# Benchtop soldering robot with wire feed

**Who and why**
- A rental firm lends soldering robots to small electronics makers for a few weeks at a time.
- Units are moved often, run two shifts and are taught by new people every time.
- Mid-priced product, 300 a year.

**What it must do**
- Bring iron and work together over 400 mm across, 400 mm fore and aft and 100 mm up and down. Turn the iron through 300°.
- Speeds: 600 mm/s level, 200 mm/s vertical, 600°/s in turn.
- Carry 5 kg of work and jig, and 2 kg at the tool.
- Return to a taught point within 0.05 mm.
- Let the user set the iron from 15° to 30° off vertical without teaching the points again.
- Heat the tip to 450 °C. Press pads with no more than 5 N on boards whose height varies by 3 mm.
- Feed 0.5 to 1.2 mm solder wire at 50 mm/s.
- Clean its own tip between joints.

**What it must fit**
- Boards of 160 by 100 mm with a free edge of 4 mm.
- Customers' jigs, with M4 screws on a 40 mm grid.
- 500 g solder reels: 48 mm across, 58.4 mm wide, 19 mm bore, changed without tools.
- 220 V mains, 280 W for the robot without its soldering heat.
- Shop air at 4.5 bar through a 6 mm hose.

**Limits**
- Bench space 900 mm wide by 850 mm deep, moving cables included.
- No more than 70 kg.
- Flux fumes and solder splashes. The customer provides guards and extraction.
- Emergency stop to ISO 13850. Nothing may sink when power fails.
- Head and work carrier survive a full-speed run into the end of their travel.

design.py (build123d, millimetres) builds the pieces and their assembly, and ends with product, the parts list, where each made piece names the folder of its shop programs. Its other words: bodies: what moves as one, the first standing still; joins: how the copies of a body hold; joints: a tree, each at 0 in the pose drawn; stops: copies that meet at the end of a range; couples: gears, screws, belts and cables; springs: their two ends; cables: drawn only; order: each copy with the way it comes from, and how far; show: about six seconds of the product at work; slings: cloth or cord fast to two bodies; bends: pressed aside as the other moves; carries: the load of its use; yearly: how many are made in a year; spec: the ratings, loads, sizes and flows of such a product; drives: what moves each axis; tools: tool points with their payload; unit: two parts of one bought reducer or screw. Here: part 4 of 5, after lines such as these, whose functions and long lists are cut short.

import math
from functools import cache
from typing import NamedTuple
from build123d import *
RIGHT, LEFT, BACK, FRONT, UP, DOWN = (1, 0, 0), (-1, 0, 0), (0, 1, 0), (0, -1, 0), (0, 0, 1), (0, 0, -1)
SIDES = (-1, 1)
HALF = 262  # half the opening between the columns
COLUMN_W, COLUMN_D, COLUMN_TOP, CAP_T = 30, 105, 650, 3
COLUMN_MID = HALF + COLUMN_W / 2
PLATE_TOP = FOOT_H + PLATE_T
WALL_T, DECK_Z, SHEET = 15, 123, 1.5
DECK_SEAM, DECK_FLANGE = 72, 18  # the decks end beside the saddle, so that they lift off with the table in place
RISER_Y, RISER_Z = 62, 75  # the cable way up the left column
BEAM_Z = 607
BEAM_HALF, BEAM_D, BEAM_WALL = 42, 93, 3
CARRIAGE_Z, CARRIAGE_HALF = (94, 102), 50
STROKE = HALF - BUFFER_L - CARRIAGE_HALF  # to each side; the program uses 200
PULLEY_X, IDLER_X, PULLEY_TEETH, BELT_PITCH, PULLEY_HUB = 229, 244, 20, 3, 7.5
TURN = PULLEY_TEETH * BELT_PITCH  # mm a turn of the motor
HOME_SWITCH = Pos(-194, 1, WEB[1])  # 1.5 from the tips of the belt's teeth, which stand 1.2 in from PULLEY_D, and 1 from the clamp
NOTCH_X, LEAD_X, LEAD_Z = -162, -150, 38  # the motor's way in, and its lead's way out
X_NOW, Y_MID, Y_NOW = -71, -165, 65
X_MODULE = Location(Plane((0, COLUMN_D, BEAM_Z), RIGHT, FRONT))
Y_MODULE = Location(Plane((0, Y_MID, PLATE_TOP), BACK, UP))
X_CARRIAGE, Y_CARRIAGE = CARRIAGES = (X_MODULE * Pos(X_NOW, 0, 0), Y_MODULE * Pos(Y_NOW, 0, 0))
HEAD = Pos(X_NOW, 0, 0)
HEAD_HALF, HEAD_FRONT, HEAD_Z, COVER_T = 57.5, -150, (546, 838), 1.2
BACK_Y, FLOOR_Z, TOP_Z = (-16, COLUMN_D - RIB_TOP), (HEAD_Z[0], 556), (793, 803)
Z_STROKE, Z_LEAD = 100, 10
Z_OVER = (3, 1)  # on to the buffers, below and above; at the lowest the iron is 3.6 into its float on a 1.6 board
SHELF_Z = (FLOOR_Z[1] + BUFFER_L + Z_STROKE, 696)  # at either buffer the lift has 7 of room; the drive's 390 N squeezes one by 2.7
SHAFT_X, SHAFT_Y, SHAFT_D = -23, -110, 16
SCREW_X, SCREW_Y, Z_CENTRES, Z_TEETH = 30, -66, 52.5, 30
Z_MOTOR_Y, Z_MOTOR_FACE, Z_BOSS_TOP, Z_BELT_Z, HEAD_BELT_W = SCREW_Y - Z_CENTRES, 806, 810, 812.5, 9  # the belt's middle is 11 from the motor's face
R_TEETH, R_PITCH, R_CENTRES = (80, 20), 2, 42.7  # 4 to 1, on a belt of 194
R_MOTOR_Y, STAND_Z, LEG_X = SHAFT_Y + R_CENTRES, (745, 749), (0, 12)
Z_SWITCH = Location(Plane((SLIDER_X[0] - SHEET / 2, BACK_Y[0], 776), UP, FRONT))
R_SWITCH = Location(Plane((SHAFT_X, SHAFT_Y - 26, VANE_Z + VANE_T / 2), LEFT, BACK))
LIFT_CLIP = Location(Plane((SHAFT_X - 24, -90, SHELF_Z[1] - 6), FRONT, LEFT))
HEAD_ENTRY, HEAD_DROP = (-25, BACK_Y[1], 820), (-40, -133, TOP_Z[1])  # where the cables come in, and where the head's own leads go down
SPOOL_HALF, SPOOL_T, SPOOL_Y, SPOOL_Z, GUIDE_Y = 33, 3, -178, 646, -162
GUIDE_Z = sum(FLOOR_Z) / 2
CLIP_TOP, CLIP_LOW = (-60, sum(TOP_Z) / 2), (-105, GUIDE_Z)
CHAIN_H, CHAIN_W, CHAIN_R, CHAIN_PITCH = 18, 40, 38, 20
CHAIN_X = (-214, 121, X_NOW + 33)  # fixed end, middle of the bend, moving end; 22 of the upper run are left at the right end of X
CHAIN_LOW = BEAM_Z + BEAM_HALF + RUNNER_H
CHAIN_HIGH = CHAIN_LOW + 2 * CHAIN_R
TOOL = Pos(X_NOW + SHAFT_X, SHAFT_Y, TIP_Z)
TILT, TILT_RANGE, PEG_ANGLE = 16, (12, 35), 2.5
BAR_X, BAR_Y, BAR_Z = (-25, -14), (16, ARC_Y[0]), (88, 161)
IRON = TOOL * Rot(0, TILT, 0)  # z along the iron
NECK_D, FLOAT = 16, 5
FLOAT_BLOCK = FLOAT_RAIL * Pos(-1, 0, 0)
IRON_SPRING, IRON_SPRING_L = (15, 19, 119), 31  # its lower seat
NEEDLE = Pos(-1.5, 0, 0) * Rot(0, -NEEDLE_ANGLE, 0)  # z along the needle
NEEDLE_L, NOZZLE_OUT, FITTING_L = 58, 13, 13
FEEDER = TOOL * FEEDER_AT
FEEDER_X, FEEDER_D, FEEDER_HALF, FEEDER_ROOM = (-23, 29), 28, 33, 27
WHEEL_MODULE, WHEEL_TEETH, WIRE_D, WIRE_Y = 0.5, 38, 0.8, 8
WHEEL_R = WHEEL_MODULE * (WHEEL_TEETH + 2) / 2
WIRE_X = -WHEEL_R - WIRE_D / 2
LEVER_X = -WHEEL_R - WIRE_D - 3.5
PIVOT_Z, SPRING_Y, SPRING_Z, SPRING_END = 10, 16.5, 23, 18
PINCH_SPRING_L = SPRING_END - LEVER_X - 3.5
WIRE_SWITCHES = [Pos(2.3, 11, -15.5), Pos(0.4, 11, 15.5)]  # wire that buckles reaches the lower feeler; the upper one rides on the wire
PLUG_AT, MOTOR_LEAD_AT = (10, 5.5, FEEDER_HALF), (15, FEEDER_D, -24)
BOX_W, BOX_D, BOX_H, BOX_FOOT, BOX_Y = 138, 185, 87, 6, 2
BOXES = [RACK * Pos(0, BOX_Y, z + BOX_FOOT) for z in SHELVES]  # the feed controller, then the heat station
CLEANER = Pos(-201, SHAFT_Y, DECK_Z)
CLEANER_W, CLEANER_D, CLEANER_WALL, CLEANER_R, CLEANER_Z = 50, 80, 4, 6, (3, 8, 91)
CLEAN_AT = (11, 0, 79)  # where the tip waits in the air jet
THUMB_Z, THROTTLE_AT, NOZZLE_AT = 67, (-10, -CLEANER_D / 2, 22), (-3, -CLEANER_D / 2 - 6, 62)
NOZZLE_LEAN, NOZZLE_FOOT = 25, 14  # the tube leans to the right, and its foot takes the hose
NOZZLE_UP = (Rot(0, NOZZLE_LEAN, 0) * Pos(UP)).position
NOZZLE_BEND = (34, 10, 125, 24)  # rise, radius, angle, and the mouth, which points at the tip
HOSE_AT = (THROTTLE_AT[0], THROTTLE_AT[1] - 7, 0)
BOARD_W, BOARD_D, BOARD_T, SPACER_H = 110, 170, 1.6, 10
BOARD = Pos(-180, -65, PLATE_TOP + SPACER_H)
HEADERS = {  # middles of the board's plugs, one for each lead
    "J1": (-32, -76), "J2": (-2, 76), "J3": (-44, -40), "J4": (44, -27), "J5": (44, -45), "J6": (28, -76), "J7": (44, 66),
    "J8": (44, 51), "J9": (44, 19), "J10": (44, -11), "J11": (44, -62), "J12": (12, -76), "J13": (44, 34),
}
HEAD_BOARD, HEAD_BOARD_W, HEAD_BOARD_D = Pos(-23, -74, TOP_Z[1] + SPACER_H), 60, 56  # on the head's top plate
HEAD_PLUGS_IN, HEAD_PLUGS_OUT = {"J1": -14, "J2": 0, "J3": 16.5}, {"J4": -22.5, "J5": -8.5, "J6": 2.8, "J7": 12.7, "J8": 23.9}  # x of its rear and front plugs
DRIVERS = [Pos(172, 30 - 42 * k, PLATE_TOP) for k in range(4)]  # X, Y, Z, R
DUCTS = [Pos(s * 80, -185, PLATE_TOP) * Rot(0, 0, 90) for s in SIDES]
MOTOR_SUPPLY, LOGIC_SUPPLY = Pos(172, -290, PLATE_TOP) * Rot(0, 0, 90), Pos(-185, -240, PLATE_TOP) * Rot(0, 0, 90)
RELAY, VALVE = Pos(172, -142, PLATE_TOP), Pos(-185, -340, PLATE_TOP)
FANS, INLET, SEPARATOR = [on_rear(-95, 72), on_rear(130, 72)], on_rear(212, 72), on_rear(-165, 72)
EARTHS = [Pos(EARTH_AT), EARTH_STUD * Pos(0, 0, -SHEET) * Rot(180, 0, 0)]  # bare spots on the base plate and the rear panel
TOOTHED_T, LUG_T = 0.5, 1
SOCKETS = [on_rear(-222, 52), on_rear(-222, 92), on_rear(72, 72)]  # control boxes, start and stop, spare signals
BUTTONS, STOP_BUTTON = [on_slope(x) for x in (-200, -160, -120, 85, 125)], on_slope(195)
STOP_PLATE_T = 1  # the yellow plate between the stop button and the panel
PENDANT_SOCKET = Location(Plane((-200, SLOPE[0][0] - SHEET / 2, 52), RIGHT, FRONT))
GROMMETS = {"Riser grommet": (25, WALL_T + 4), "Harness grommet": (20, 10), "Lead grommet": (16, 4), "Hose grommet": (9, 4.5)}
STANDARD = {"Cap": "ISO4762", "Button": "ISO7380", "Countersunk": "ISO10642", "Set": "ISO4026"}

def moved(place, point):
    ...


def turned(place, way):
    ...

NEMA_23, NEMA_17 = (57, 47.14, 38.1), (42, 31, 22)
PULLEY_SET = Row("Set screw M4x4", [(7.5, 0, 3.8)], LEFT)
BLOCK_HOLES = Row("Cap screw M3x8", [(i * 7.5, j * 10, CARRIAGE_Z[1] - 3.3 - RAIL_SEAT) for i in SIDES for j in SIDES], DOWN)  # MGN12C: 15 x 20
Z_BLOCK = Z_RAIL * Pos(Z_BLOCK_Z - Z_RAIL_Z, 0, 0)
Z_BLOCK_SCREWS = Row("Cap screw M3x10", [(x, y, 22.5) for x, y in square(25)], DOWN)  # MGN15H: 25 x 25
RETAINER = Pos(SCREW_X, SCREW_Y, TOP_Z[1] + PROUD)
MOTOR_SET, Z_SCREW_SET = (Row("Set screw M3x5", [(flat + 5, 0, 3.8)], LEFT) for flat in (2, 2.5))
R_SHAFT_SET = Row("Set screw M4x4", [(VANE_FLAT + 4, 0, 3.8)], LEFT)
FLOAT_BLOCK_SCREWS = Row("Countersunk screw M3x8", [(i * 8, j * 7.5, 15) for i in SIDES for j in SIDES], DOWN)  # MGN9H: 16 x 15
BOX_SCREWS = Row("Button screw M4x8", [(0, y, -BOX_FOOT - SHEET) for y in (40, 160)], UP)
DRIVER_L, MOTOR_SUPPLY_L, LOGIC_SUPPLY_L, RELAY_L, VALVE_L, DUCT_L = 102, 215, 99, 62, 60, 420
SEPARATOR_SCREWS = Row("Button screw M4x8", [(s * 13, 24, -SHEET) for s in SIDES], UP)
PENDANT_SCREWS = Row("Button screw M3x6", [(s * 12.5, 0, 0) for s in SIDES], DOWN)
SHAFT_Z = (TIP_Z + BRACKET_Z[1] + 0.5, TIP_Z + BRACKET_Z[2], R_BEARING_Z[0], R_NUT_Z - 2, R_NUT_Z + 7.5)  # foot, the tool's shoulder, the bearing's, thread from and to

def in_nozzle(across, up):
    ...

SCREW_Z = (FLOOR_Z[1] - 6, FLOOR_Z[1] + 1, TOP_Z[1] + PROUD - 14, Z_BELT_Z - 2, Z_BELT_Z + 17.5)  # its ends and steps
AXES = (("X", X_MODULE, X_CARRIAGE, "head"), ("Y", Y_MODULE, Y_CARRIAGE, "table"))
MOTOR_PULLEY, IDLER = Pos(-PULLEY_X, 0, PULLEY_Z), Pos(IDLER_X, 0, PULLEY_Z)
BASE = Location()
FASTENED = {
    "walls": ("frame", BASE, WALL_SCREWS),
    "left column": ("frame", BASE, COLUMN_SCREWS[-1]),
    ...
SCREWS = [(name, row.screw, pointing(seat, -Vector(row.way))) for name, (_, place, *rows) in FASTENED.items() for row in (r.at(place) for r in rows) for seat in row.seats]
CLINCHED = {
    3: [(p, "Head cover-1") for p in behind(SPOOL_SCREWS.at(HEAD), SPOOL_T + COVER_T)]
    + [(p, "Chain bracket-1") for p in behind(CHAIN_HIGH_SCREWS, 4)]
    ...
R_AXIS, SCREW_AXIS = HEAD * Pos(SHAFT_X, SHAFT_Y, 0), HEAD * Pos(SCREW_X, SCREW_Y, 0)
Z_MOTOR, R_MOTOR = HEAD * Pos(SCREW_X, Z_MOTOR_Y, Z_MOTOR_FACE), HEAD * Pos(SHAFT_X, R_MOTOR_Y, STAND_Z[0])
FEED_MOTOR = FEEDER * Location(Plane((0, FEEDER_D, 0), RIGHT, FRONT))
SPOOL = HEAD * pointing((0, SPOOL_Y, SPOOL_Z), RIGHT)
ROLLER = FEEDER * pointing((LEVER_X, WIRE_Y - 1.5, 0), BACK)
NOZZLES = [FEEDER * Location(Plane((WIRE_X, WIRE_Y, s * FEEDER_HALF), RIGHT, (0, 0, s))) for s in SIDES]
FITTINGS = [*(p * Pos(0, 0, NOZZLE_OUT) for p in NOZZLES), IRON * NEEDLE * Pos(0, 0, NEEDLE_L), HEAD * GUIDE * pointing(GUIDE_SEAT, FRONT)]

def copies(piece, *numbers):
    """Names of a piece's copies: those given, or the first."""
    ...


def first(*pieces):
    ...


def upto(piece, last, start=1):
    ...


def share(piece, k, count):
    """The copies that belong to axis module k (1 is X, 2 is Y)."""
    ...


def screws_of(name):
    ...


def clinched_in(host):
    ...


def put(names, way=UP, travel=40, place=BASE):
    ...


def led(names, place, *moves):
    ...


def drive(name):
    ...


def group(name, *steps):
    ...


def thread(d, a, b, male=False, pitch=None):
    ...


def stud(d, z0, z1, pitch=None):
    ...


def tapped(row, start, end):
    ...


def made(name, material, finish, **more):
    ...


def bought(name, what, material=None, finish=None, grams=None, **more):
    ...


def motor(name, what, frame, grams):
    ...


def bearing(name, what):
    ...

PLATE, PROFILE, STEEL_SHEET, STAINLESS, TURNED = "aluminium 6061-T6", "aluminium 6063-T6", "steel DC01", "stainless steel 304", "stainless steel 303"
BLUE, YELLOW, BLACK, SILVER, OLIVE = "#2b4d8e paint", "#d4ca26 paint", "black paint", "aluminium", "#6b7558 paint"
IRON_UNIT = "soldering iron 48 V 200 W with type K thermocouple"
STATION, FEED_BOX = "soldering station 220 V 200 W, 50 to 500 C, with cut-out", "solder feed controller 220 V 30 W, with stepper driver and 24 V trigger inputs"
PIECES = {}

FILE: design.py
for entry in (
    *(made(n, PLATE, SILVER) for n in ("Base plate", "Motor mount", "Idler mount", "Belt clamp", "Belt jaw", "X carriage", "Y saddle", "End plate", "Table", "Fixture", "Head plate", "Head floor", "Top plate", "Z slider", "Z shelf", "Motor stand")),
    *(made(n, PLATE, SILVER) for n in ("Offset bracket", "Arc plate", "Iron slide", "Float stop", "Iron clamp", "Needle arm", "Swivel", "Feeder bar", "Pinch lever", "Cleaner foot", "Nozzle block")),
    *(made(n, PLATE, BLUE) for n in ("Side wall", "Left cap", "Right cap")),
    *(made(n, PLATE, OLIVE) for n in ("Feeder body", "Feeder lid")),
    *(made(n, PROFILE, BLUE) for n in ("Left column", "Right column")),
    *(made(n, PROFILE, SILVER) for n in ("Axis beam", "X cover", "Y cover")),
    *(made(n, STEEL_SHEET, BLUE) for n in ("Front panel", "Rear panel", "Motor lid", "Spool bracket", "Rack side", "Rack shelf", "Rack top")),
    *(made(n, STEEL_SHEET, BLACK) for n in ("Chain bracket", "Cleaner lid")),
    *(made(n, "mild steel S235", BLACK) for n in ("Cleaner box", "Cleaner floor")),
    *(made(n, STEEL_SHEET, YELLOW) for n in ("Head cover", "Cover strip")),
    *(made(n, STAINLESS, "stainless steel") for n in ("Left deck", "Right deck", "Deck strip", "Bearing keeper", "Retainer", "Z flag", "R vane", "Tilt plate", "Needle link", "Air nozzle", "Iron spring", "Cleaner drawer")),
    *(made(n, TURNED, "stainless steel") for n in ("Idler spacer", "Z spacer", "R spacer", "Inner sleeve", "Outer sleeve", "Spool axle", "Needle rod", "Wire guide", "Roller collar", "Roller washer")),
    made("Reel hub", "acetal (POM)", "black plastic"),
    made("R shaft", "hardened shaft steel", "steel", threads=stud(12, *SHAFT_Z[3:], 1)),
    made("Feed wheel", "tool steel O1", "steel"),
    made("Feed nozzle", "brass C360", "nickel"),
    made("Pinch spring", "spring steel", "steel"),
    *(made(n, "FR4", "green plastic") for n in ("Motion board", "Head board")),
    motor("Axis", "stepper motor NEMA 23, 1.2 N m, 2.8 A, 36 V drive", NEMA_23, 700),
    motor("Z", "stepper motor NEMA 17, 0.7 N m, 2 A, with 24 V spring-applied brake", NEMA_17, 650),
    motor("R", "stepper motor NEMA 17, 0.45 N m, 1.7 A", NEMA_17, 350),
    motor("Feed", "stepper motor NEMA 17, 0.4 N m, 1.5 A", NEMA_17, 270),
    bought("Rail", "linear guide MGN12C, 520 long, preloaded", "steel", "steel"),
    bought("Rail block", "linear guide MGN12C, 520 long, preloaded", "steel", "steel", 34, threads=tapped(BLOCK_HOLES, 4.7, 8.7)),
    bought("Z rail", "linear guide MGN15H, 190 long, preloaded", "steel", "steel"),
    bought("Z block", "linear guide MGN15H, 190 long, preloaded", "steel", "steel", 92, threads=tapped(Z_BLOCK_SCREWS, 6.5, 10.5)),
    bought("Float rail", "linear guide MGN9H, 55 long, no preload, no end seals", "steel", "steel"),
    bought("Float block", "linear guide MGN9H, 55 long, no preload, no end seals", "steel", "steel", 26, threads=tapped(FLOAT_BLOCK_SCREWS, 5, 8.5)),
    bought("Ball screw", "ball screw 12 x 10, C5", "steel", "steel", threads=stud(8, TOP_Z[1] + 2, SCREW_Z[3], 1)),
    bought("Ball nut", "ball screw 12 x 10, C5", "steel", "steel"),
    *(
        bought(name, f"timing pulley {kind}, {teeth} teeth, bore {bore}", PLATE, SILVER, threads=[thread(row.d, (max(8, bore), 0, row.seats[0][2]), (bore / 2, 0, row.seats[0][2]))])
        for name, kind, teeth, bore, row in (
            ("Axis pulley", "3M", PULLEY_TEETH, 8, PULLEY_SET),
            ("Z motor pulley", "3M", Z_TEETH, 5, MOTOR_SET),
            ("Z screw pulley", "3M", Z_TEETH, 6, Z_SCREW_SET),
            ("R shaft pulley", "2GT", R_TEETH[0], 12, R_SHAFT_SET),
            ("R motor pulley", "2GT", R_TEETH[1], 5, MOTOR_SET),
        )
    ),
    bought("Idler", "idler pulley 3M, 20 teeth, with two 11 mm seats", PLATE, SILVER),
    bought("Axis belt", "timing belt 3M, 15 wide, steel cord", "rubber", "black rubber"),
    bought("Z belt", "timing belt 195-3M, 9 wide", "rubber", "black rubber"),
    bought("R belt", "timing belt 194-2GT, 9 wide", "rubber", "black rubber"),
    bearing("Idler", "BEARING 685"),
    bearing("Foot", "BEARING 626"),
    bearing("R", "angular contact ball bearing 7001A, ground for pairing"),
    bearing("Roller", "BEARING 683"),
    bearing("Thrust", "angular contact ball bearing 708A"),
    bought("Z lock nut", "ISO4035 M8x1"),
    bought("R lock nut", "ISO4035 M12x1"),
    bought("Tube fitting", "push-in fitting M5 for 3 mm tube", "brass C360", "nickel", threads=stud(5, -4, 0)),
    bought("Release stud", "thumb screw M3 x 4, head 7 x 8", STAINLESS, "stainless steel", threads=stud(3, -4, 0)),
    bought("Thrust pin", "side thrust pin GN 715, sleeve 6, pin 3, 10 N", PLATE, SILVER),
    bought("Tool washer", "large washer ISO 7093, 6.4 x 18 x 1.6", "steel", "zinc steel"),
    *(bought(name, f"ISO2338 {size}") for name, size in (("Column dowel", "6x20"), ("Frame dowel", "6x20"), ("Beam dowel", "6x20"), ("Head dowel", "4x20"), ("Key pin", "4x30"), ("Fixture pin", "4x8"), ("Tall pin", "4x14"), ("Lever pin", "3x16"), ("Roller pin", "3x20"))),
    bought("Stop pin", "dowel pin 4 x 20, hardened and ground, m6", "steel", "steel"),
    *(bought(name, f"rubber grommet for a {hole} mm hole", "rubber", "black rubber") for name, (hole, _) in GROMMETS.items()),
    bought("Washer M4", "ISO7089 M4"),
    bought("Fan nut", "ISO4032 M4"),
    bought("Axle clip", "DIN6799 5"),
    bought("Foot", "rubber foot 40 x 20 with M8 stud", "rubber", "black rubber", threads=stud(8, 0, 9, 1.25)),
    bought("Buffer", "rubber buffer 12 x 10, 80 Shore A, with M4 stud", "rubber", "black rubber", threads=stud(4, -6, 0)),
    bought("Home switch", "slotted photo switch 24 V NPN", "PC", "black plastic"),
    bought("Wire switch", "microswitch with feeler, 24 V 0.1 A", "PC", "black plastic"),
    bought("Switch leaf", "microswitch with feeler, 24 V 0.1 A", "stainless spring steel 301", "stainless steel", flexible=True),
    bought("Cable chain", "cable chain 18 x 40, R38, with end brackets", "PA6", "#1f2b26 plastic"),
    bought("Cable clip", "P-clip for 5 mm cable", "PA6", "black plastic"),
    bought("Reel", "reel of flux-cored solder 0.8, 500 g", "PS", "#2f8f55 plastic"),
    bought("Solder coil", "reel of flux-cored solder 0.8, 500 g", "tin", "tin", 480),
    bought("Solder wire", "flux-cored solder wire 0.8", "tin", "tin"),
    bought("Iron tip", IRON_UNIT, "copper", "blackened steel"),
    bought("Iron heater", IRON_UNIT, STAINLESS, "blackened steel", 8),
    bought("Iron neck", IRON_UNIT, STAINLESS, "blackened steel", 37),
    bought("Iron grip", IRON_UNIT, "bakelite", "black plastic"),
    bought("Iron plug", IRON_UNIT, "zinc", "nickel", 25),
    bought("Iron boot", IRON_UNIT, "silicone", "black rubber"),
    bought("Needle", "solder feed needle for 0.8 wire, with M5 socket", STAINLESS, "stainless steel", threads=[thread(5, (0, 0, NEEDLE_L), (0, 0, NEEDLE_L - 4.2))]),
    bought("Feeder plug", "circular connector, 8 pins, keyed, with plug", "zinc", "nickel", 22, threads=stud(8, -6, 0, 1.25)),
    bought("Feed case", FEED_BOX, "steel", "#16222e paint", 1900, threads=tapped(BOX_SCREWS, SHEET, 10)),
    bought("Feed front", FEED_BOX, "ABS", "#2d4f9c plastic"),
    bought("Feed display", FEED_BOX, "PC", "#28383c plastic"),
    bought("Feed dial", FEED_BOX, "ABS", "#3f68b0 plastic"),
    bought("Feed switch", FEED_BOX, "PC", "black plastic"),
    bought("Station case", STATION, "steel", "#16222e paint", 3200, threads=tapped(BOX_SCREWS, SHEET, 10)),
    bought("Station front", STATION, "ABS", "#2d4f9c plastic"),
    bought("Station display", STATION, "PC", "#4c4a24 plastic"),
    bought("Station key", STATION, "ABS", "light grey plastic"),
    bought("Station switch", STATION, "PC", "black plastic"),
    bought("Throttle", "air throttle, 6 mm push-in, with M4 stud", "brass C360", "nickel", threads=stud(4, -4, 0)),
    bought("Thumb screw", "thumb screw M4 x 8, tall", STAINLESS, "stainless steel", threads=stud(4, -8, 0)),
    bought("Board spacer", "hexagon spacer M3 x 10, male and female", "brass C360", "brass", threads=stud(3, -SPACER_H - 6, -SPACER_H) + [thread(3, (0, 0, 0), (0, 0, -6))]),
    bought("Stepper driver", "stepper driver 20-50 V 4.2 A, to 51200 steps a turn", "aluminium", BLACK, 260),
    bought("Motor supply", "power supply 220 V to 36 V 350 W, on its two mounting brackets", "aluminium", SILVER, 760),
    bought("Logic supply", "power supply 220 V to 24 V 50 W, on its two mounting brackets", "aluminium", SILVER, 230),
    bought("Stop relay", "force-guided relay on socket, 24 V coil, two contacts of 10 A at 250 V and a check contact", "PC", "#c98a2b plastic", 90),
    bought("Air valve", "solenoid valve 2/2, 24 V 3 W, 0.7 MPa", "aluminium", SILVER, 130),
    bought("Wire duct", "slotted wire duct 28 x 45", "PVC", "light grey plastic"),
    bought("Earth lug", "ring terminal M4", "copper", "tin"),
    bought("Toothed washer", "toothed lock washer for M4", "spring steel", "zinc steel"),
    bought("Earth nut", "ISO4032 M4"),
    bought("Fan", "fan 60 x 15, 24 V 2 W", "PBT-GF30", "black plastic"),
    bought("Mains inlet", "IEC C14 inlet 250 V with two-pole switch and 4 A slow fuse", "PA6", "black plastic"),
    bought("Air separator", "air filter regulator with water separator, 0.45 MPa", "aluminium", "dark grey paint", 170, threads=tapped(SEPARATOR_SCREWS, SHEET, 10)),
    bought("Signal socket", "circular socket GX16, keyed", "zinc", "nickel", threads=stud(16, -14, 0, 1)),
    bought("Push button", "push button 16 mm, 24 V 2 A", STAINLESS, "stainless steel", 16, threads=stud(16, -14, 0, 1)),
    bought("Panel nut", "panel nut M16 x 1", "brass C360", "nickel", threads=[thread(16, (0, 0, 0), (0, 0, 3), pitch=1)]),
    bought("Stop button", "emergency stop button 22 mm, two closed contacts, 24 V 3 A", "PC", "#c8201c plastic", threads=stud(22, -14, 0, 1)),
    bought("Stop plate", "yellow background plate 60 x 1 for a 22 mm emergency stop button", "ABS", "#f2c200 plastic"),
    bought("Stop button nut", "panel nut M22 x 1", "PA6", "black plastic", threads=[thread(22, (0, 0, 0), (0, 0, 5), pitch=1)]),
    bought("Pendant socket", "D-sub socket DE-9", "zinc", "nickel", threads=tapped(PENDANT_SCREWS, SHEET, SHEET + 5.5)),
    *(bought(f"Clinch nut M{d}", f"CLINCH M{d}") for d in CLINCHED),
    *(bought(size, f"{STANDARD[size.split()[0]]} {size.split()[-1]}") for size in sorted({size for _, size, _ in SCREWS})),
):
    PIECES |= entry

IRON_PARTS = first("Iron tip", "Iron heater", "Iron neck", "Iron grip", "Iron plug", "Iron boot")
FEED_BOX_PARTS = first("Feed case", "Feed front", "Feed display", "Feed dial", "Feed switch")
STATION_PARTS = first("Station case", "Station front", "Station display", "Station switch") + upto("Station key", 4)
carried = lambda k: share("Rail block", k, 4) + copies("Belt clamp", k) + copies("Belt jaw", k)
BODIES = {
    "frame": [],
    "table": carried(2) + first("Y saddle", "Table", "Fixture", "Tall pin") + upto("Fixture pin", 5) + upto("Thrust pin", 3),
    "head": carried(1)
    + first("X carriage", "Head plate", "Head floor", "Top plate", "Z rail", "Foot outer ring", "Retainer", "Z motor", "Z belt", "Head board", "Head cover", "Chain bracket", "Spool bracket", "Spool axle", "Wire guide")
    + upto("Thrust outer ring", 2) + copies("Home switch", 3) + copies("Harness grommet", 2, 3) + copies("Buffer", 9, 10) + upto("Cover strip", 2) + upto("Cable clip", 4) + upto("Axle clip", 2) + upto("Clinch nut M3", 4)
    + upto("Head dowel", 4) + upto("Board spacer", 10, 7) + copies("Tube fitting", 4),
    "lift": first("Z block", "Z slider", "Z shelf", "Z flag", "Ball nut", "Motor stand", "Stop pin", "R motor", "R belt", "Outer sleeve", "Bearing keeper")
    + upto("R outer ring", 2) + copies("Home switch", 4) + copies("Head dowel", 5, 6) + copies("Cable clip", 5),
    "tool": first("R shaft", "R shaft pulley", "Inner sleeve", "R spacer", "R vane", "R lock nut", "Offset bracket", "Key pin", "Tool washer", "Arc plate", "Feeder bar", "Feeder body", "Feeder lid", "Feed motor", "Lever pin", "Pinch spring", "Feeder plug")
    + upto("R inner ring", 2) + upto("Feed nozzle", 2) + upto("Tube fitting", 2) + upto("Wire switch", 2) + upto("Switch leaf", 2),
    "slide": first("Iron slide", "Tilt plate", "Float rail", "Float stop", "Iron spring"),
    "iron": IRON_PARTS + first("Float block", "Iron clamp", "Needle arm", "Needle rod", "Needle link", "Needle") + upto("Swivel", 2) + copies("Tube fitting", 3),
    **{f"{axis} pulley": copies("Axis rotor", k) + copies("Axis pulley", k) for k, axis in enumerate("XY", 1)},
    **{f"{axis} idler": copies("Idler", k) + share("Idler outer ring", k, 2) for k, axis in enumerate("XY", 1)},
    "Z screw": first("Ball screw", "Foot inner ring", "Z spacer", "Z lock nut", "Z screw pulley") + upto("Thrust inner ring", 2),
    "Z rotor": first("Z rotor", "Z motor pulley"),
    "R rotor": first("R rotor", "R motor pulley"),
    "feed wheel": first("Feed rotor", "Feed wheel"),
    "lever": first("Pinch lever", "Release stud", "Roller pin", "Roller inner ring", "Roller washer", "Roller collar"),
    "reel": first("Reel hub", "Reel", "Solder coil"),
    "roller": first("Roller outer ring"),
    "wire": first("Solder wire"),
    "drawer": first("Cleaner drawer"),
}
for name, (body, *_) in FASTENED.items():
    if body != "frame":
        BODIES[body] += screws_of(name)


Z_RANGE = (-Z_STROKE - Z_OVER[0], Z_OVER[1])
CLEANING = moved(CLEANER, CLEAN_AT) - TOOL.position


def joint(name, kind, on, moves, place, axis=UP, span=None, **more):
    return {"name": name, "type": kind, "on": on, "moves": moves, "at": place.position, "axis": turned(place, axis), **({"range": span} if span else {}), **more}


def pressed(pieces, host):
    return [[piece, host, "press"] for piece in pieces]


def axis_module(axis, k, module):
    """The steps that build one axis module on the bench; its belt is clamped while still slack, with both ends in view."""
    rings = lambda n: copies("Idler inner ring", n) + copies("Idler outer ring", n)
    low, high, washers = 2 * k - 1, 2 * k, share("Washer M4", k, 8)
    return [
        group(f"{axis} drive", put(copies("Axis motor", k) + copies("Axis rotor", k)), put(copies("Axis pulley", k), UP, 30, module), drive(f"{axis} pulley"), put(copies("Motor mount", k), UP, 35, module), put(washers[:4], DOWN, 52, module), drive(f"{axis} motor")),
        group(f"{axis} idler", put(copies("Idler", k)), put(rings(low), DOWN, 10, module), put(copies("Idler spacer", low), UP, 20, module), put(rings(high), UP, 10, module)),
        group(
            f"{axis} module",
            put(copies("Axis beam", k)),
            put(share("Rail", k, 2), UP, 20, module),
            drive(f"{axis} rails"),
            led(copies("Idler mount", k), module, (0, 0, -6), (70, 0, 0)),
            put(f"@{axis} idler", UP, 35, module),
            put(copies("Idler spacer", high), UP, 15, module),
            drive(f"{axis} idler"),
            put(f"@{axis} drive", DOWN, 90, module),
            put(washers[4:], DOWN, 60, module),
            drive(f"{axis} mount"),
            put(copies("Home switch", k), UP, 35, module),
            drive(f"{axis} switch"),
            {"put": copies("Axis belt", k), "in_place": "wound"},
            put(copies("Belt clamp", k), UP, 35, module),
            put(copies("Belt jaw", k), UP, 35, module),
            drive(f"{axis} jaw"),
            *(put(share("Rail block", k, 4)[n::2], (s, 0, 0), 420, module) for n, s in enumerate(SIDES)),
        ),
    ]


def rings(name, n=1):
    return copies(f"{name} inner ring", n) + copies(f"{name} outer ring", n)


def clinching(host):
    """The steps that press the clinch nuts into a sheet piece."""
    places = [p for nuts in CLINCHED.values() for p, sheet in nuts if sheet == host]
    return [put(host), *(put(nut, UP, 4, p) for nut, p in zip(clinched_in(host), places))]


ORDER = [
    put("Base plate-1"),
    put(upto("Foot", 4), DOWN, 12),
    put(upto("Frame dowel", 6), UP, 15),
    put(upto("Side wall", 2)),
    drive("walls"),
    put(copies("Column dowel", 1, 2), LEFT, 15),
    put(copies("Column dowel", 3, 4), RIGHT, 15),
    *axis_module("Y", 2, Y_MODULE),
    put("@Y module", UP, 110),
    drive("bed"),
    put("Motor lid-2", DOWN, 15),
    drive("Y lid"),
    put("Lead grommet-1", RIGHT, 8),
    *(step for k, s in enumerate(SIDES, 1) for step in (put(copies("End plate", k), (s, 0, 0), 20, Y_MODULE), drive(f"end plate {s}"), put(share("Buffer", k + 2, 2), (-s, 0, 0), 8, Y_MODULE))),
    drive("Y jack"),
    drive("Y idler mount"),
    put(upto("Board spacer", 6), UP, 10),
    put("Motion board-1", UP, 90),
    drive("board"),
    put("Toothed washer-1"),
    put(upto("Stepper driver", 4) + upto("Wire duct", 2) + first("Motor supply", "Logic supply", "Stop relay", "Air valve", "Earth lug"), UP, 100),
    drive("units"),
    put("Left column-1", LEFT),
    drive("left column"),
    put("Riser grommet-1", RIGHT, 22),
    *axis_module("X", 1, X_MODULE),
    group("gantry beam", put("@X module"), *(put(share("Beam dowel", k, 2), (s, 0, 0), 12) for k, s in enumerate(SIDES, 1))),
    put("@gantry beam", RIGHT),
    drive("beam -1"),
    put("Right column-1", RIGHT),
    drive("right column"),
    drive("beam 1"),
    put(screws_of("X jack"), RIGHT, 45),
    drive("X idler mount"),
    *(put(share("Buffer", k, 2), (-s, 0, 0), 8) for k, s in enumerate(SIDES, 1)),
    put("Motor lid-1", BACK),
    drive("X lid"),
    put("X carriage-1", FRONT),
    drive("X blocks"),
    drive("X clamp"),
    put("X cover-1", FRONT),
    drive("X cover"),
    put(first("Left cap", "Right cap")),
    drive("caps"),
    put("Harness grommet-1", UP, 12),
    group(
        "front panel",
        *clinching("Front panel-1"),
        put("Stop plate-1", UP, 40, STOP_BUTTON),
        put(upto("Push button", 5) + first("Stop button"), UP, 45, STOP_BUTTON),
        put(upto("Panel nut", 8, 4) + first("Stop button nut"), DOWN, 42, STOP_BUTTON),
        put("Pendant socket-1", BACK, 12),
        drive("pendant socket"),
    ),
    put("@front panel", FRONT, 110),
    drive("front panel"),
    group(
        "rear panel",
        *clinching("Rear panel-1"),
        drive("earth stud"),
        *(put(name, FRONT, 10) for name in ("Toothed washer-2", "Earth lug-2", "Earth nut-1")),
        put(upto("Fan", 2), FRONT),
        drive("fans"),
        put(upto("Fan nut", 8), FRONT, 8),
        put(first("Mains inlet", "Air separator") + upto("Signal socket", 3), BACK),
        drive("inlet"),
        drive("separator"),
        put(upto("Panel nut", 3), FRONT, 16),
    ),
    put("@rear panel", BACK),
    drive("rear panel"),
    put(upto("Deck strip", 2)),
    drive("strips"),
    put("Y saddle-1"),
    drive("Y blocks"),
    drive("Y clamp"),
    put("Y cover-1"),
    drive("Y cover"),
    put("Table-1"),
    drive("table"),
    group("fixture", put("Fixture-1"), put(upto("Fixture pin", 5) + upto("Thrust pin", 3) + first("Tall pin"), UP, 10)),
    put("@fixture"),
    drive("fixture"),
    group("left deck", *clinching("Left deck-1")),
    led(["@left deck", "Right deck-1"], BASE, (0, 0, DECK_FLANGE + 3), (0, -640, 0)),
    drive("decks"),
    group("cleaner box", put("Cleaner floor-1"), put("Cleaner box-1")),
    group("air nozzle", put("Nozzle block-1"), put("Air nozzle-1", NOZZLE_UP, 25)),
    group("cleaner lid", *clinching("Cleaner lid-1")),
    group("cleaner", put("Cleaner foot-1"), put("Hose grommet-1", UP, 8), put("@cleaner box"), drive("cleaner"), put("Throttle-1", FRONT, 10), put("@air nozzle"), drive("nozzle block"), put("@cleaner lid"), put("Thumb screw-1", LEFT, 12)),
    put("@cleaner"),
    drive("cleaner foot"),
    put("Cleaner drawer-1", BACK, CLEANER_D),
    group("Z slider", put("Z slider-1"), put(copies("Head dowel", 5, 6), FRONT, 15), put("Z block-1", BACK, 10), drive("Z block"), put("Z flag-1", LEFT), drive("Z flag")),
    group("R drive", put(first("R motor", "R rotor")), put("Motor stand-1", UP, 30), drive("R motor"), put("R motor pulley-1", UP, 25), drive("R motor pulley")),
    group(
        "lift",
        put("Z shelf-1"),
        put(rings("R", 1), UP, 85),
        put("R shaft-1", DOWN, 110),
        put(first("Inner sleeve", "Outer sleeve"), UP, 100),
        put(rings("R", 2), UP, 50),
        put("Bearing keeper-1"),
        drive("keeper"),
        put("Home switch-4", UP, 20),
        drive("R switch"),
        put("Stop pin-1", UP, 30),
        *(put(name) for name in ("R spacer-1", "R vane-1", "R shaft pulley-1", "R lock nut-1")),
        drive("R shaft pulley"),
        put("@R drive", LEFT, 70),
        {"put": first("R belt"), "in_place": "wound"},
        drive("stand"),
        put("Cable clip-5", LEFT, 10),
        drive("lift clip"),
        put("@Z slider", BACK),
        drive("shelf"),
    ),
    group("floor", put("Head floor-1"), put(rings("Foot"), UP, 10), put("Buffer-9", UP, 10)),
    group("top plate", put("Top plate-1"), put("Buffer-10", DOWN, 10), put("Harness grommet-3", UP, 12), put(first("Z motor", "Z rotor"), DOWN), drive("Z motor")),
    group("Z belt drive", put(first("Z motor pulley", "Z screw pulley")), {"put": first("Z belt"), "in_place": "wound"}),
    group("chain bracket", *clinching("Chain bracket-1")),
    group(
        "head",
        put("Head plate-1"),
        put("Harness grommet-2", BACK, 12),
        put("Z rail-1", FRONT),
        drive("Z rail"),
        put("Home switch-3", FRONT),
        drive("Z switch"),
        led(["@lift"], BASE, (0, 0, 80), (0, -60, 0)),
        put("@floor", DOWN, 100),
        put(copies("Head dowel", 1, 2), BACK, 22),
        drive("floor"),
        put(first("Ball screw", "Ball nut"), UP, 200),
        drive("ball nut"),
        put("@top plate", UP, 130),
        put(copies("Head dowel", 3, 4), BACK, 22),
        drive("top plate"),
        put(rings("Thrust", 1)),
        put(rings("Thrust", 2)),
        put("Retainer-1"),
        drive("retainer"),
        *(put(name) for name in first("Z spacer", "Z lock nut")),
        put("@Z belt drive"),  # the belt can't pass the flanges, so it goes on with both pulleys
        drive("Z motor pulley"),
        drive("Z screw pulley"),
        put(upto("Board spacer", 10, 7), UP, 10),
        put("Head board-1"),
        drive("head board"),
        put("@chain bracket", BACK),
        drive("chain bracket"),
    ),
    put("@head", FRONT, 120),
    drive("head"),
    put("Cable chain-1", BACK, 60),
    drive("chain low"),
    drive("chain high"),
    group("head cover", *clinching("Head cover-1")),
    put("@head cover", FRONT, 160),
    *(step for k, s in enumerate(SIDES, 1) for step in (put(share("Cable clip", k, 2) + copies("Cover strip", k), (s, 0, 0), 10), drive(f"cover {s}"))),
    group("spool bracket", put("Spool bracket-1"), put("Wire guide-1", FRONT, 15), drive("wire guide"), put("Tube fitting-4", DOWN, 8)),
    put("@spool bracket", FRONT),
    drive("spool bracket"),
    group("reel spindle", put("Reel hub-1"), put("Spool axle-1", RIGHT, 85), *(put(copies("Axle clip", k), LEFT, 10, SPOOL) for k in (1, 2))),
    group("reel", put(first("Reel", "Solder coil")), put("@reel spindle", RIGHT, 85)),
    put("@reel", UP, 60),
    group("feed drive", put(first("Feed motor", "Feed rotor")), put("Feed wheel-1", FRONT, 20), drive("feed wheel")),
    group("pinch lever", put("Pinch lever-1"), put("Roller pin-1", FRONT, 12), *(put(names, FRONT, 12) for names in ("Roller washer-1", rings("Roller"), "Roller collar-1"))),

    group(
        "feeder",
        put("Feeder body-1"),
        put("Lever pin-1", BACK, 20),
        put("@feed drive", BACK, 30),
        drive("feed motor"),
        put("@pinch lever", FRONT, 25),
        put("Release stud-1", LEFT, 15),
        *(put(copies(name, k), UP, 30, place) for k, place in enumerate(NOZZLES, 1) for name in ("Feed nozzle", "Tube fitting")),
        put("Feeder plug-1", UP, 15),
        *(led(copies("Wire switch", k) + copies("Switch leaf", k), BASE, (4, 0, 0), (0, -15, 0)) for k in (1, 2)),
        drive("wire switches"),
        put("Pinch spring-1", RIGHT, 45),
        drive("pressure"),
        put("Solder wire-1", UP, 110),
        put("Feeder lid-1", FRONT),
        drive("feeder lid"),
        put("Feeder bar-1", RIGHT),
        drive("feeder"),
    ),
    group("iron clamp", put("Iron clamp-1"), put("Float block-1", BACK, 15), drive("float block")),
    group(
        "iron",
        put("Iron slide-1"),
        put("Float rail-1", FRONT),
        drive("float rail"),
        put("@iron clamp", UP, 70, IRON),
        put("Iron spring-1", UP, 35, IRON),
        put("Float stop-1", UP, 15, IRON),
        drive("float stop"),
        put(IRON_PARTS, UP, 170, IRON),
        drive("iron"),
        put("Needle arm-1", DOWN, 85, IRON),
        drive("needle arm"),
        put("Needle rod-1", UP, 50, IRON),
        drive("needle rod"),
        put("Swivel-1", DOWN, 15, IRON),
        put("Needle link-1", FRONT),
        put("Swivel-2", BACK),
        drive("link"),
        put("Needle-1", UP, 50, IRON * NEEDLE),
        drive("swivels"),
        put("Tube fitting-3", UP, 8, IRON * NEEDLE),
    ),
    group("tool", put("Offset bracket-1"), put("Key pin-1", LEFT, 35), put("Arc plate-1", FRONT), drive("arc plate"), put("@feeder", LEFT), drive("feeder bar"), put("@iron", FRONT), put("Tilt plate-1", BACK), drive("tilt")),
    put("@tool", DOWN, 30),
    put("Tool washer-1", DOWN, 10),
    drive("tool"),
    drive("shaft clamp"),
    group("rack", put("Rack side-1"), put(upto("Rack shelf", 2) + first("Rack top"), LEFT), put("Rack side-2", LEFT)),
    put("@rack", LEFT),
    led(screws_of("rack"), BASE, (-30, 0, 0), (0, 220, 0)),
    put(STATION_PARTS, FRONT, 210),
    drive("box 2"),
    put(FEED_BOX_PARTS, FRONT, 210),
    drive("box 1"),
]


def in_nozzle_mouth():
    rise, radius, angle, mouth = NOZZLE_BEND
    sine, cosine = math.sin(math.radians(angle)), math.cos(math.radians(angle))
    return in_nozzle(radius * (1 - cosine) + (mouth - 5) * sine, rise + radius * sine + (mouth - 5) * cosine)


def cable(d, finish, *stops):
    """Stops are points, or (point, direction); a body's name among them holds for the stops that follow it."""
    body, way = "frame", []
    for stop in stops:
        if isinstance(stop, str):
            body = stop
        else:
            way.append((body, *map(Vector, stop)) if len(tuple(stop)) == 2 else (body, Vector(stop), None))
    step = [(b[1] - a[1]) / (b[1] - a[1]).length ** 2 for a, b in zip(way, way[1:])]
    ahead = [step[0], *(a + b for a, b in zip(step, step[1:])), step[-1]]
    return {"d": d, "finish": finish, "through": [[body, point, (given or free).normalized()] for (body, point, given), free in zip(way, ahead)]}


def laid(d, finish, *stops):
    """A cable inside the base, which runs straight from corner to corner."""
    point = lambda stop: Vector(stop[0] if len(tuple(stop)) == 2 else stop)
    way = [stops[0]]
    for a, b in zip(stops, stops[1:]):
        if not isinstance(a, str) and not isinstance(b, str) and (run := point(b) - point(a)).length > 70:
            way += [(point(a) + run.normalized() * 22, run), (point(b) - run.normalized() * 22, run)]
        way.append(b)
    return cable(d, finish, *way)


def back(stops):
    return [(stop[0], -Vector(stop[1])) if len(tuple(stop)) == 2 else stop for stop in stops[::-1]]


def duct(side, y0, y1, lane):
    """Along a wire duct, in and out by its ends or from above; lanes lie three side by side, in three layers."""
    x, z, way = side * (DUCTS[1].position.X + 8 * (lane % 3 - 1)), PLATE_TOP + 12 + 11 * (lane // 3), Vector(BACK if y1 > y0 else FRONT)
    above = lambda y, s: [((x, y + 22 * s * way.Y, PLATE_TOP + 50), way + (0, 0, 2 * s))] if abs(y - DUCTS[1].position.Y) < DUCT_L / 2 else []
    return [*above(y0, -1), ((x, y0, z), way), ((x, y1, z), way), *above(y1, 1)]


def across(y_right, y_left, lane):
    """From the right duct round the front of the Y unit into the left one."""
    return [*duct(1, y_right, -436, lane), ((0, -470 - 8 * (lane % 3), PLATE_TOP + 12 + 11 * (lane // 3)), LEFT), *duct(-1, -436, y_left, lane)]


def in_bundle(k):
    """Five cables lie round the middle of a grommet."""
    return 5.5 * math.sin(k * math.tau / 5), 5.5 * math.cos(k * math.tau / 5)


def riser(k):
    """Through the side wall and up the left column."""
    u, v = in_bundle(k)
    x, y, z = v - COLUMN_MID, RISER_Y + u, RISER_Z + v
    return [((-170, y, z), LEFT), ((WALL_T + 5 - HALF, y, z), LEFT), ((-HALF - 4, y, z), LEFT), ((x, y, RISER_Z + 24), UP), ((x, y, 520), UP)]


def on_head_board(name):
    """The mouth of one of the head board's plugs."""
    side, x = (1, HEAD_PLUGS_IN[name]) if name in HEAD_PLUGS_IN else (-1, HEAD_PLUGS_OUT[name])
    return moved(HEAD * HEAD_BOARD, (x, side * (HEAD_BOARD_D / 2 - 4), BOARD_T + 3.5)), FRONT


def to_head(k, lane, plug):
    """Up the column, out of its cap, through the chain, and into the head to its plug."""
    u, v = in_bundle(k)
    x, y = v - COLUMN_MID, RISER_Y + u
    entry = [(on_head(HEAD_ENTRY[0] + u, depth, HEAD_ENTRY[2] + v), FRONT) for depth in (0, BACK_Y[0] - 1)]
    return [*riser(k), ((x, y, COLUMN_TOP - 10), UP), ((x, y, COLUMN_TOP + 5), UP), ((x + 20, y, COLUMN_TOP + 21), RIGHT), *in_chain(lane), on_head(-5 + u, 52 + lane, 772), *entry, on_head_board(plug)]


def down_from(plug, k):
    """From the head board down through the top plate."""
    u, v = in_bundle(k)
    return ["head", on_head_board(plug), *((on_head(HEAD_DROP[0] + u, HEAD_DROP[1] + v, z), DOWN) for z in (TOP_Z[1] + 2, TOP_Z[0] - 1))]


def lift_loop(lane):
    """Hangs along the head's left wall, 80 from the ball screw, in a bend that rolls through the whole stroke, and ends in the lift's clip"""
    x, y, z = moved(HEAD * LIFT_CLIP, (10 + lane, 0, 3.6))
    front = -142 - lane
    radius, bend = (y - front) / 2, z - 4 + Z_RANGE[0] / 2
    return [((x - 0.5, front, 768), DOWN), ((x - 0.5, front, bend), DOWN), ((x, front + radius, bend - radius), BACK), "lift", ((x, y, z - 4), UP), ((x, y, z + 4), UP)]


def in_chain(offset):
    y, low, high = RISER_Y + offset, CHAIN_LOW + CHAIN_H / 2, CHAIN_HIGH + CHAIN_H / 2
    return [((CHAIN_X[0], y, low), RIGHT), ((CHAIN_X[1], y, low), RIGHT), ((CHAIN_X[1] + CHAIN_R, y, low + CHAIN_R), UP), "head", ((CHAIN_X[1], y, high), LEFT), ((CHAIN_X[2], y, high), LEFT)]


def head_side(side):
    """Through both clips on that side of the head cover."""
    x = X_NOW + side * (HEAD_HALF + 3.6)
    return [((x, 5, CLIP_TOP[1] - 10), FRONT), ((x, CLIP_TOP[0] - 4, CLIP_TOP[1] - 10), FRONT), ((x, CLIP_LOW[0] + 10, 750), DOWN), ((x, CLIP_LOW[0] + 10, CLIP_LOW[1] - 4), DOWN)]


def from_driver(k, terminal=-25):
    return [(moved(DRIVERS[k], (terminal, -6, 75)), UP), (moved(DRIVERS[k], (terminal - 25, -12, 86)), LEFT)]


def driver_links(k):
    """36 V, and step and direction, from driver k + 1 on to driver k."""
    return [cable(d, finish, (moved(DRIVERS[k + 1], (x, -6, 75)), UP), (moved(DRIVERS[k + 1], (x, 15, 86)), BACK), (moved(DRIVERS[k], (x, -6, 75)), DOWN)) for d, finish, x in ((4, RED, -35), (5, GREY, 35))]


def from_board(name):
    plug = moved(BOARD, (*HEADERS[name], 9))
    return [(plug, UP), (plug + (22, 0, 33), RIGHT)]


def behind_panel(place, depth):
    return [(moved(place, (0, 0, -depth - 14)), turned(place, UP)), (moved(place, (0, 0, -depth)), turned(place, UP))]


def down_to(point):
    return [(Vector(point) + (0, 0, 16), DOWN), (point, DOWN)]


on_head = lambda *point: moved(HEAD, point)
on_feeder = lambda *point: moved(FEEDER, point)
in_fitting = lambda k: [(moved(FITTINGS[k], (0, 0, z)), turned(FITTINGS[k], UP)) for z in (3, FITTING_L + 1)]
box_rear = lambda k, x, z: (moved(BOXES[k], (x, BOX_D, z)), BACK)
MOTOR_TERMINALS, LOGIC_TERMINALS = ([moved(p, (size / 2 - 8, y, 14)) for y in (-24, 24)] for p, size in ((MOTOR_SUPPLY, MOTOR_SUPPLY_L), (LOGIC_SUPPLY, LOGIC_SUPPLY_L)))
RELAY_MAINS, RELAY_COIL = ([moved(RELAY, (x + s * 3, 0, 33)) for s in SIDES] for x in (23, -23))
INLET_PINS = [moved(INLET, (x, 0, -28)) for x in (-7, 7)]
LUG_END = (12, 0, TOOTHED_T + LUG_T)
to_home_switch = lambda module: [(moved(module, (x, HOME_SWITCH.position.Y, z)), turned(module, way)) for x, z, way in ((LEAD_X + 1, 52, UP), (LEAD_X - 1, 63, UP), (LEAD_X - 12, 67, LEFT), (HOME_SWITCH.position.X + 16, 65.6, LEFT))]
JACKET, GREY, RED, PTFE, HOSE = "black rubber", "grey plastic", "#b02a22 plastic", "#b9c0bd plastic", "#c9d3d0 plastic"

# Supply rails
#   220 V, 1.3 A: inlet with switch and 4 A fuse -> logic supply, and through the stop relay's two contacts in series -> motor supply, which limits its own inrush;
#     earth -> lugs on the base plate and the rear panel, and through the clinch nuts to decks and front panel.
#     The two control boxes have fused inlets and cords of their own. No mains cord is drawn
#   36 V, 9.7 A: motor supply -> four drivers (4.2 A each at most).
#   24 V, 2.2 A: logic supply -> motion board J1 (5 V and 3.3 V are made on it) and both fans.
#   RUN, 24 V, 0.3 A: J11 -> the stop button's first contact -> J11. It alone feeds the Z brake (J4), the relay's coil (J6) and the feed controller's triggers (J13).
#   48 V, 4.2 A: heat station -> iron, with its thermocouple and the tip's earth in the same lead.
# Loads and inputs; each lead has a keyed plug of its own, alike on the motion board only where the pin-out is, and is drawn as one cable with all its cores
#   X motor 2.8 A: driver 1, up the left column.  Y motor 2.8 A: driver 2, through the beam's side.
#   Z motor 2 A and R motor 1.7 A: drivers 3 and 4 -> chain -> head board J1 -> J4 and J2 -> J5.
#   Z brake and the Z and R home switches: J4 -> chain -> head board J3 -> J6, J7 and J8.
#   Feed motor 1.5 A and both wire switches: the feed controller, by the feeder lead. J13 -> socket 1 -> bundle has its two triggers, and the ready contacts of both boxes in series.
#   X and Y home switches: J9 and J10.  Step and direction: J2.  Buttons: J5.  Pendant, RS422: J3, with a TVS array on each pair.  Air valve: J12.  Sockets 2 and 3: J7 and J8.  All inputs are 24 V, through optocouplers.
#   Stop button: its first contact drops RUN, so the brake falls and the drives lose their supply whatever the controller does; its second shuts off the step pulses and tells the controller.
#     The relay's check contact (J6) must have closed before the controller starts the drives again.
CABLES = [
    # outside: solder wire and its two tubes, iron lead, feeder lead, leads of the control boxes
    cable(WIRE_D, "tin", "head", (on_head(0, SPOOL_Y + 22, SPOOL_Z), DOWN), (on_head(0, GUIDE_Y, GUIDE_Z + 4), DOWN)),
    cable(3, PTFE, "head", *in_fitting(3), "tool", (-81, -150, 467), (-110, -138, 426), (-158, -130, 410), (-214, -125, 432), (-239, -118, 488), (-204, -108, 524), (-168, -102, 506), *back(in_fitting(1))),
    cable(3, PTFE, "tool", *in_fitting(0), (-149, -99, 341), (-123, -92, 329), ((-94, -92, 347), UP),
          (moved(TOOL, (BAR_X[1] + 1, 22, BAR_Z[0] + 6)), LEFT), (moved(TOOL, (BAR_X[0] - 1, 22, BAR_Z[0] + 6)), LEFT), (-150, -98, 357), "iron", (-165, -108, 336), *back(in_fitting(2))),
    cable(5, JACKET, box_rear(1, 45, 60), (-322, 218, 590), (-305, 213, 648), (-290, 180, 668), (-272, 125, 670), (-252, 82, 667), *in_chain(12.5), on_head(10, 64, 752), on_head(32, 34, 781), *head_side(1), (15, -108, 514), (58, -135, 484), (48, -170, 442), "iron", (12, -175, 417), (-8, -150, 455), (-22, -118, 486),
          (moved(IRON, (0, 0, 212)), turned(IRON, DOWN))),
    cable(4, JACKET, box_rear(0, 58, 60), (-308, 222, 530), (-300, 218, 600), (-294, 210, 650), (-283, 175, 664), (-268, 120, 664), (-247, 74, 665), *in_chain(6.5), on_head(-30, 50, 745), *head_side(-1), "tool", (-152, -62, 495), (-140, -38, 455), (-118, -45, 441), (-116, -68, 470), (-120, -92, 500), (-130, -102, 507),
          (moved(FEEDER, Vector(PLUG_AT) + (0, 0, 41)), DOWN)),
    cable(18, "#2f4039 rubber", box_rear(0, 15, 35), (-357, 228, 420), (-351, 222, 352), (-349, 210, 251), (-326, 195, 160), (-295, 185, 90), (-245, 165, 56), (moved(SOCKETS[0], (0, 0, 8)), FRONT)),
    cable(4, JACKET, box_rear(1, -26, 25), (-402, 210, 520), (-410, 212, 430), (-408, 212, 398), (-395, 214, 386), (-377, 218, 394), (-362, 224, 412)),
    cable(5, JACKET, box_rear(1, 11, 25), (-362, 208, 520), (-355, 222, 440)),
    # in the feeder: plug -> wire switches and motor
    *(cable(2.5, JACKET, "tool", (on_feeder(*PLUG_AT[:2], FEEDER_ROOM), DOWN), *(on_feeder(15, 7, z) for z in way), (moved(FEEDER * switch, (6.4, -3, 0)), LEFT)) for switch, way in zip(WIRE_SWITCHES, ((14, -8), (19,)))),
    cable(3.5, GREY, "tool", (on_feeder(*PLUG_AT[:2], FEEDER_ROOM), DOWN), (on_feeder(17, 4, 12), DOWN), (on_feeder(17, 4, -16), DOWN), *((on_feeder(MOTOR_LEAD_AT[0], y, MOTOR_LEAD_AT[2]), BACK) for y in (11, 32)), on_feeder(8, 52, -27), (on_feeder(0, 62, -21), UP)),
    # air: separator -> valve -> throttle -> nozzle
    laid(6, HOSE, (moved(SEPARATOR, (0, 12, -14)), FRONT), (-200, 0, 105), (-207, -290, 105), *down_to(moved(VALVE, (-22, 0, 38)))),
    laid(6, HOSE, *back(down_to(moved(VALVE, (-8, 0, 38)))), (-195, -300, 100), (-205, -200, 85), (moved(CLEANER, HOSE_AT) + (0, 0, -14), UP), (moved(CLEANER, HOSE_AT) + (0, 0, THROTTLE_AT[2] - 12), UP)),
    laid(6, HOSE, (moved(CLEANER, HOSE_AT) + (0, 0, THROTTLE_AT[2] + 12), UP), (moved(CLEANER, in_nozzle(0, -NOZZLE_FOOT)), NOZZLE_UP)),
    # mains and earth
    laid(6, GREY, (INLET_PINS[0], FRONT), (236, 50, 100), (238, -100, 100), *down_to(RELAY_MAINS[1])),
    laid(6, GREY, *back(down_to(RELAY_MAINS[0])), (196, -168, 88), *down_to(MOTOR_TERMINALS[0])),
    laid(6, GREY, *back(down_to(RELAY_MAINS[1])), (170, -165, 104), (130, -215, 90), *across(-270, -260, 0), (-125, -205, 88), *down_to(LOGIC_TERMINALS[0])),
    laid(3, "#5aa02c plastic", (INLET_PINS[1], FRONT), (215, 62, 55), (236, 66, 42), (moved(EARTHS[0], LUG_END), DOWN)),
    laid(3, "#5aa02c plastic", (INLET_PINS[1], FRONT), (195, 66, 58), *((moved(EARTHS[1], Vector(LUG_END) + (0, 0, z)), BACK) for z in (18, 0))),
    # 36 V to the drivers
    laid(5, RED, *back(down_to(MOTOR_TERMINALS[1])), (118, -170, 85), *back(from_driver(3, -35))),
    # motors
    laid(5, GREY, *from_driver(0), *across(-30, 30, 3), *riser(2), ((-COLUMN_MID - 3, RISER_Y, BEAM_Z + 18), UP), ((-HALF, RISER_Y, BEAM_Z + 34), RIGHT), (-HALF + 20, RISER_Y, BEAM_Z + 34), (-HALF + 35, RISER_Y + 10, BEAM_Z + 29)),
    laid(5, GREY, *from_driver(1), *duct(1, -70, -255, 4), (78, -295, 82), *((moved(Y_MODULE, (LEAD_X, y - BEAM_HALF, LEAD_Z + 2)), LEFT) for y in (-8, 5)), moved(Y_MODULE, (LEAD_X - 12, -15, LEAD_Z)), (moved(Y_MODULE, (-PULLEY_X + 28.5, 0, 30)), FRONT)),
    laid(5, GREY, *from_driver(2), *across(-115, 30, 5), *to_head(3, -6, "J1")),
    laid(5, GREY, *from_driver(3), *across(-155, 30, 2), *to_head(4, -12.5, "J2")),
    cable(3.5, GREY, *down_from("J4", 1), on_head(-14, -137, 779), on_head(-1, -135, 762), (on_head(SCREW_X - 21, Z_MOTOR_Y - 12, Z_MOTOR_FACE - 56), RIGHT)),
    cable(2.5, JACKET, *down_from("J6", 2), on_head(-14, -142, 776), on_head(3, -140, 748), (on_head(SCREW_X - 16, Z_MOTOR_Y - 12, Z_MOTOR_FACE - 76), RIGHT)),
    cable(3, GREY, *down_from("J5", 4), *lift_loop(-1), on_head(-51, -90, 708), (on_head(SHAFT_X - 21, R_MOTOR_Y - 6, STAND_Z[0] - 43), RIGHT)),
    # switches and signals
    laid(5, JACKET, *from_board("J4"), ((-112, -20, 90), BACK), (-120, 40, 84), *to_head(0, 0.5, "J3")),
    cable(2.5, JACKET, *down_from("J7", 0), (on_head(-48, -105, 785), BACK), (on_head(-48, -45, 787), BACK), (moved(HEAD * Z_SWITCH, (4, 4, 6)), DOWN)),
    cable(2, JACKET, *down_from("J8", 3), *lift_loop(1.5), on_head(-48.2, -112, 730), (moved(HEAD * R_SWITCH, (16, 0, 1.2)), RIGHT)),
    laid(3, JACKET, *from_board("J9"), (-115, 35, 75), *riser(1), ((-COLUMN_MID, RISER_Y, BEAM_Z - 48), UP), ((-HALF, RISER_Y, BEAM_Z - 34), RIGHT), moved(X_MODULE, (-175, -33, 40)), *to_home_switch(X_MODULE)),
    laid(3, JACKET, *from_board("J10"), *back(across(-360, -110, 7)), (76, -335, 82), *((moved(Y_MODULE, (LEAD_X, y - BEAM_HALF, LEAD_Z - 3)), LEFT) for y in (-8, 5)), *to_home_switch(Y_MODULE)),
    laid(4, GREY, *from_board("J13"), (-135, 25, 78), (-190, 72, 54), *behind_panel(SOCKETS[0], 14)),
    laid(4, JACKET, *from_board("J6"), *back(across(-230, -200, 1)), (115, -165, 88), *down_to(RELAY_COIL[0])),
    laid(6, GREY, *from_board("J2"), *back(across(-180, -25, 8)), (120, -133, 110), (moved(DRIVERS[3], (30, -22, 84)), BACK), (moved(DRIVERS[3], (30, -6, 75)), DOWN)),
    *(link for k in range(3) for link in driver_links(k)),
    laid(4, RED, *back(down_to(LOGIC_TERMINALS[1])), (-205, -172, 80), *down_to(moved(BOARD, (*HEADERS["J1"], 12)))),
    laid(3, JACKET, *from_board("J12"), (-135, -180, 100), (-150, -310, 100), *down_to(moved(VALVE, (15, 0, 52)))),
    laid(4, GREY, *from_board("J11"), (-125, -200, 108), (-130, -420, 100), (0, -447, 85), *behind_panel(STOP_BUTTON, 40 - STOP_PLATE_T)[1:]),
    laid(4, GREY, *from_board("J5"), (-118, -200, 112), (-215, -425, 105), *(moved(p, (0, 0, -27.5)) for p in BUTTONS)),
    laid(4, GREY, *from_board("J3"), (-232, -170, 95), (-238, -420, 70), *behind_panel(PENDANT_SOCKET, 7)),
    laid(4, GREY, *from_board("J7"), (-190, 50, 98), *behind_panel(SOCKETS[1], 14)),
    laid(4, GREY, *from_board("J8"), *back(across(30, -50, 4)), (74, 50, 68), *behind_panel(SOCKETS[2], 14)),
    laid(2.5, JACKET, *back(down_to(LOGIC_TERMINALS[1])), (-130, -170, 92), (-105, 40, 95), (moved(FANS[0], (0, 29, -SHEET - 15)), BACK)),
    laid(2.5, JACKET, *back(down_to(LOGIC_TERMINALS[1])), (-130, -225, 92), *back(across(30, -270, 7)), (120, 62, 95), (moved(FANS[1], (0, 29, -SHEET - 15)), BACK)),
]

product = {
    "name": "Benchtop soldering robot",
    "yearly": 300,
    "pieces": PIECES,
    "bodies": BODIES,
    # Screws and both shaft nuts get medium thread locker, all but those that are settings; the joins leave it out
    "joins": [
        *(join for k in (1, 2) for join in pressed(share("Column dowel", k, 2), f"Side wall-{k}") + pressed(share("Idler outer ring", k, 2), f"Idler-{k}")),
        *(join for host in ("Head cover-1", "Chain bracket-1", "Front panel-1", "Rear panel-1", "Cleaner lid-1", "Left deck-1") for join in pressed(clinched_in(host), host)),
        *pressed(upto("Frame dowel", 6), "Base plate-1"),
        *pressed(upto("Beam dowel", 4), "Axis beam-1"),
        *pressed(upto("Head dowel", 4), "Head plate-1"),
        *pressed(copies("Head dowel", 5, 6), "Z slider-1"),
        *pressed(upto("Fixture pin", 5) + upto("Thrust pin", 3) + first("Tall pin"), "Fixture-1"),
        *pressed(first("Foot outer ring"), "Head floor-1"),
        *pressed(first("Foot inner ring"), "Ball screw-1"),  # on a k5 journal; the bearing's end play takes up the 0.04 that head and screw grow apart
        *pressed(first("Stop pin"), "Z shelf-1"),
        *([grommet, host, "press"] for grommet, host in zip(first("Riser grommet", "Lead grommet", "Hose grommet") + upto("Harness grommet", 3), ("Side wall-1", "Axis beam-2", "Cleaner foot-1", "Left cap-1", "Head plate-1", "Top plate-1"))),
        *pressed(first("Key pin"), "Offset bracket-1"),
        *pressed(upto("Feed nozzle", 2) + first("Lever pin"), "Feeder body-1"),
        *pressed(first("Pinch lever", "Roller inner ring"), "Roller pin-1"),
        *([a, b, "clamp"] for a, b in (first("Offset bracket", "R shaft"), first("Iron clamp", "Iron neck"), first("Needle arm", "Iron neck"))),
        ["Air nozzle-1", "Nozzle block-1", "glue"],  # retaining compound
        ["Spool axle-1", "Spool bracket-1", "rests"],
        ["Cleaner box-1", "Cleaner floor-1", "weld"],  # TIG, all round
        *([shelf, side, "weld"] for shelf in upto("Rack shelf", 2) + first("Rack top") for side in upto("Rack side", 2)),  # spot welds
    ],
    "joints": [
        joint("X", "slide", "frame", "head", X_CARRIAGE * Pos(0, 0, CARRIAGE_Z[0]), RIGHT, (-STROKE - X_NOW, STROKE - X_NOW)),
        joint("Y", "slide", "frame", "table", Y_CARRIAGE * Pos(0, 0, CARRIAGE_Z[0]), RIGHT, (-STROKE - Y_NOW, STROKE - Y_NOW)),
        joint("Z", "slide", "head", "lift", HEAD * Z_BLOCK, RIGHT, Z_RANGE),
        joint("R", "hinge", "lift", "tool", R_AXIS * Pos(0, 0, SHELF_Z[0]), UP, (-150, 150)),
        joint("feed", "hinge", "tool", "feed wheel", FEED_MOTOR),
        joint("tilt", "hinge", "tool", "slide", TOOL, BACK, tuple(a - TILT for a in TILT_RANGE), holds_by=first("Tilt plate", "Arc plate")),
        joint("float", "slide", "slide", "iron", IRON * FLOAT_BLOCK, RIGHT, (0, FLOAT)),
        joint("pinch", "hinge", "tool", "lever", FEEDER * Pos(LEVER_X, SPRING_Y, PIVOT_Z), BACK, (0, 8)),
        joint("roller", "hinge", "lever", "roller", ROLLER),
        joint("wire", "slide", "tool", "wire", FEEDER * Pos(WIRE_X, WIRE_Y, 0), UP, (-80, 15), comes_out=True),
        joint("reel", "hinge", "head", "reel", SPOOL),
        *(joint(f"{axis} {wheel}", "hinge", "frame", f"{axis} {wheel}", module * place) for axis, module, *_ in AXES for wheel, place in (("pulley", MOTOR_PULLEY), ("idler", IDLER))),
        joint("Z screw", "hinge", "head", "Z screw", HEAD * RETAINER),
        joint("Z rotor", "hinge", "head", "Z rotor", Z_MOTOR),
        joint("R rotor", "hinge", "lift", "R rotor", R_MOTOR),
        joint("drawer", "slide", "frame", "drawer", CLEANER * Pos(0, 0, CLEANER_Z[1]), BACK, (0, CLEANER_D), comes_out=True),
    ],
    "stops": [
        *({"joint": "X", "at": s * STROKE - X_NOW, "between": ["X carriage-1", f"Buffer-{2 + s}"]} for s in SIDES),
        *({"joint": "Y", "at": s * STROKE - Y_NOW, "between": ["Y saddle-1", f"Buffer-{6 + s}"]} for s in SIDES),
        {"joint": "Z", "at": Z_RANGE[0], "between": ["Z shelf-1", "Buffer-9"]},
        {"joint": "Z", "at": Z_RANGE[1], "between": ["Z slider-1", "Buffer-10"]},
        {"joint": "float", "at": 0, "between": first("Iron clamp", "Iron slide")},
        {"joint": "float", "at": FLOAT, "between": first("Iron clamp", "Float stop")},
        {"joint": "drawer", "at": 0, "between": first("Cleaner drawer", "Cleaner box")},
        *({"joint": "tilt", "at": end - TILT, "between": first("Iron slide", "Arc plate")} for end in TILT_RANGE),
    ],
    "couples": [
        *(
            couple
            for k, axis in enumerate("XY", 1)
            for couple in (
                {"follows": f"{axis} pulley", "drive": axis, "ratio": 360 / TURN, "between": [f"Axis pulley-{k}", f"Belt clamp-{k}"], "belt": f"Axis belt-{k}"},
                {"follows": f"{axis} idler", "drive": f"{axis} pulley", "between": [f"Idler-{k}", f"Axis pulley-{k}"], "belt": f"Axis belt-{k}"},
            )
        ),
        {"follows": "Z screw", "drive": "Z", "ratio": -360 / Z_LEAD, "between": first("Ball screw", "Ball nut"), "unit": True},
        {"follows": "Z rotor", "drive": "Z screw", "between": first("Z motor pulley", "Z screw pulley"), "belt": "Z belt-1"},
        {"follows": "R rotor", "drive": "R", "between": first("R motor pulley", "R shaft pulley"), "belt": "R belt-1"},
        {"follows": "wire", "drive": "feed", "ratio": -math.radians(WHEEL_R), "between": first("Solder wire", "Feed wheel"), "friction": True},
    ],
    "springs": [
        {"copy": "Iron spring-1", "from": ["iron", moved(IRON, IRON_SPRING)], "to": ["slide", moved(IRON, Vector(IRON_SPRING) + (0, 0, IRON_SPRING_L))]},
        {"copy": "Pinch spring-1", "from": ["tool", moved(FEEDER, (SPRING_END, SPRING_Y, SPRING_Z))], "to": ["lever", moved(FEEDER, (SPRING_END - PINCH_SPRING_L, SPRING_Y, SPRING_Z))]},
    ],
    "bends": [["Switch leaf-2", "Solder wire-1"]],
    "slings": [["Cable chain-1", "frame", "head"]],  # a chain of nylon links, drawn as one piece, that rolls between the two
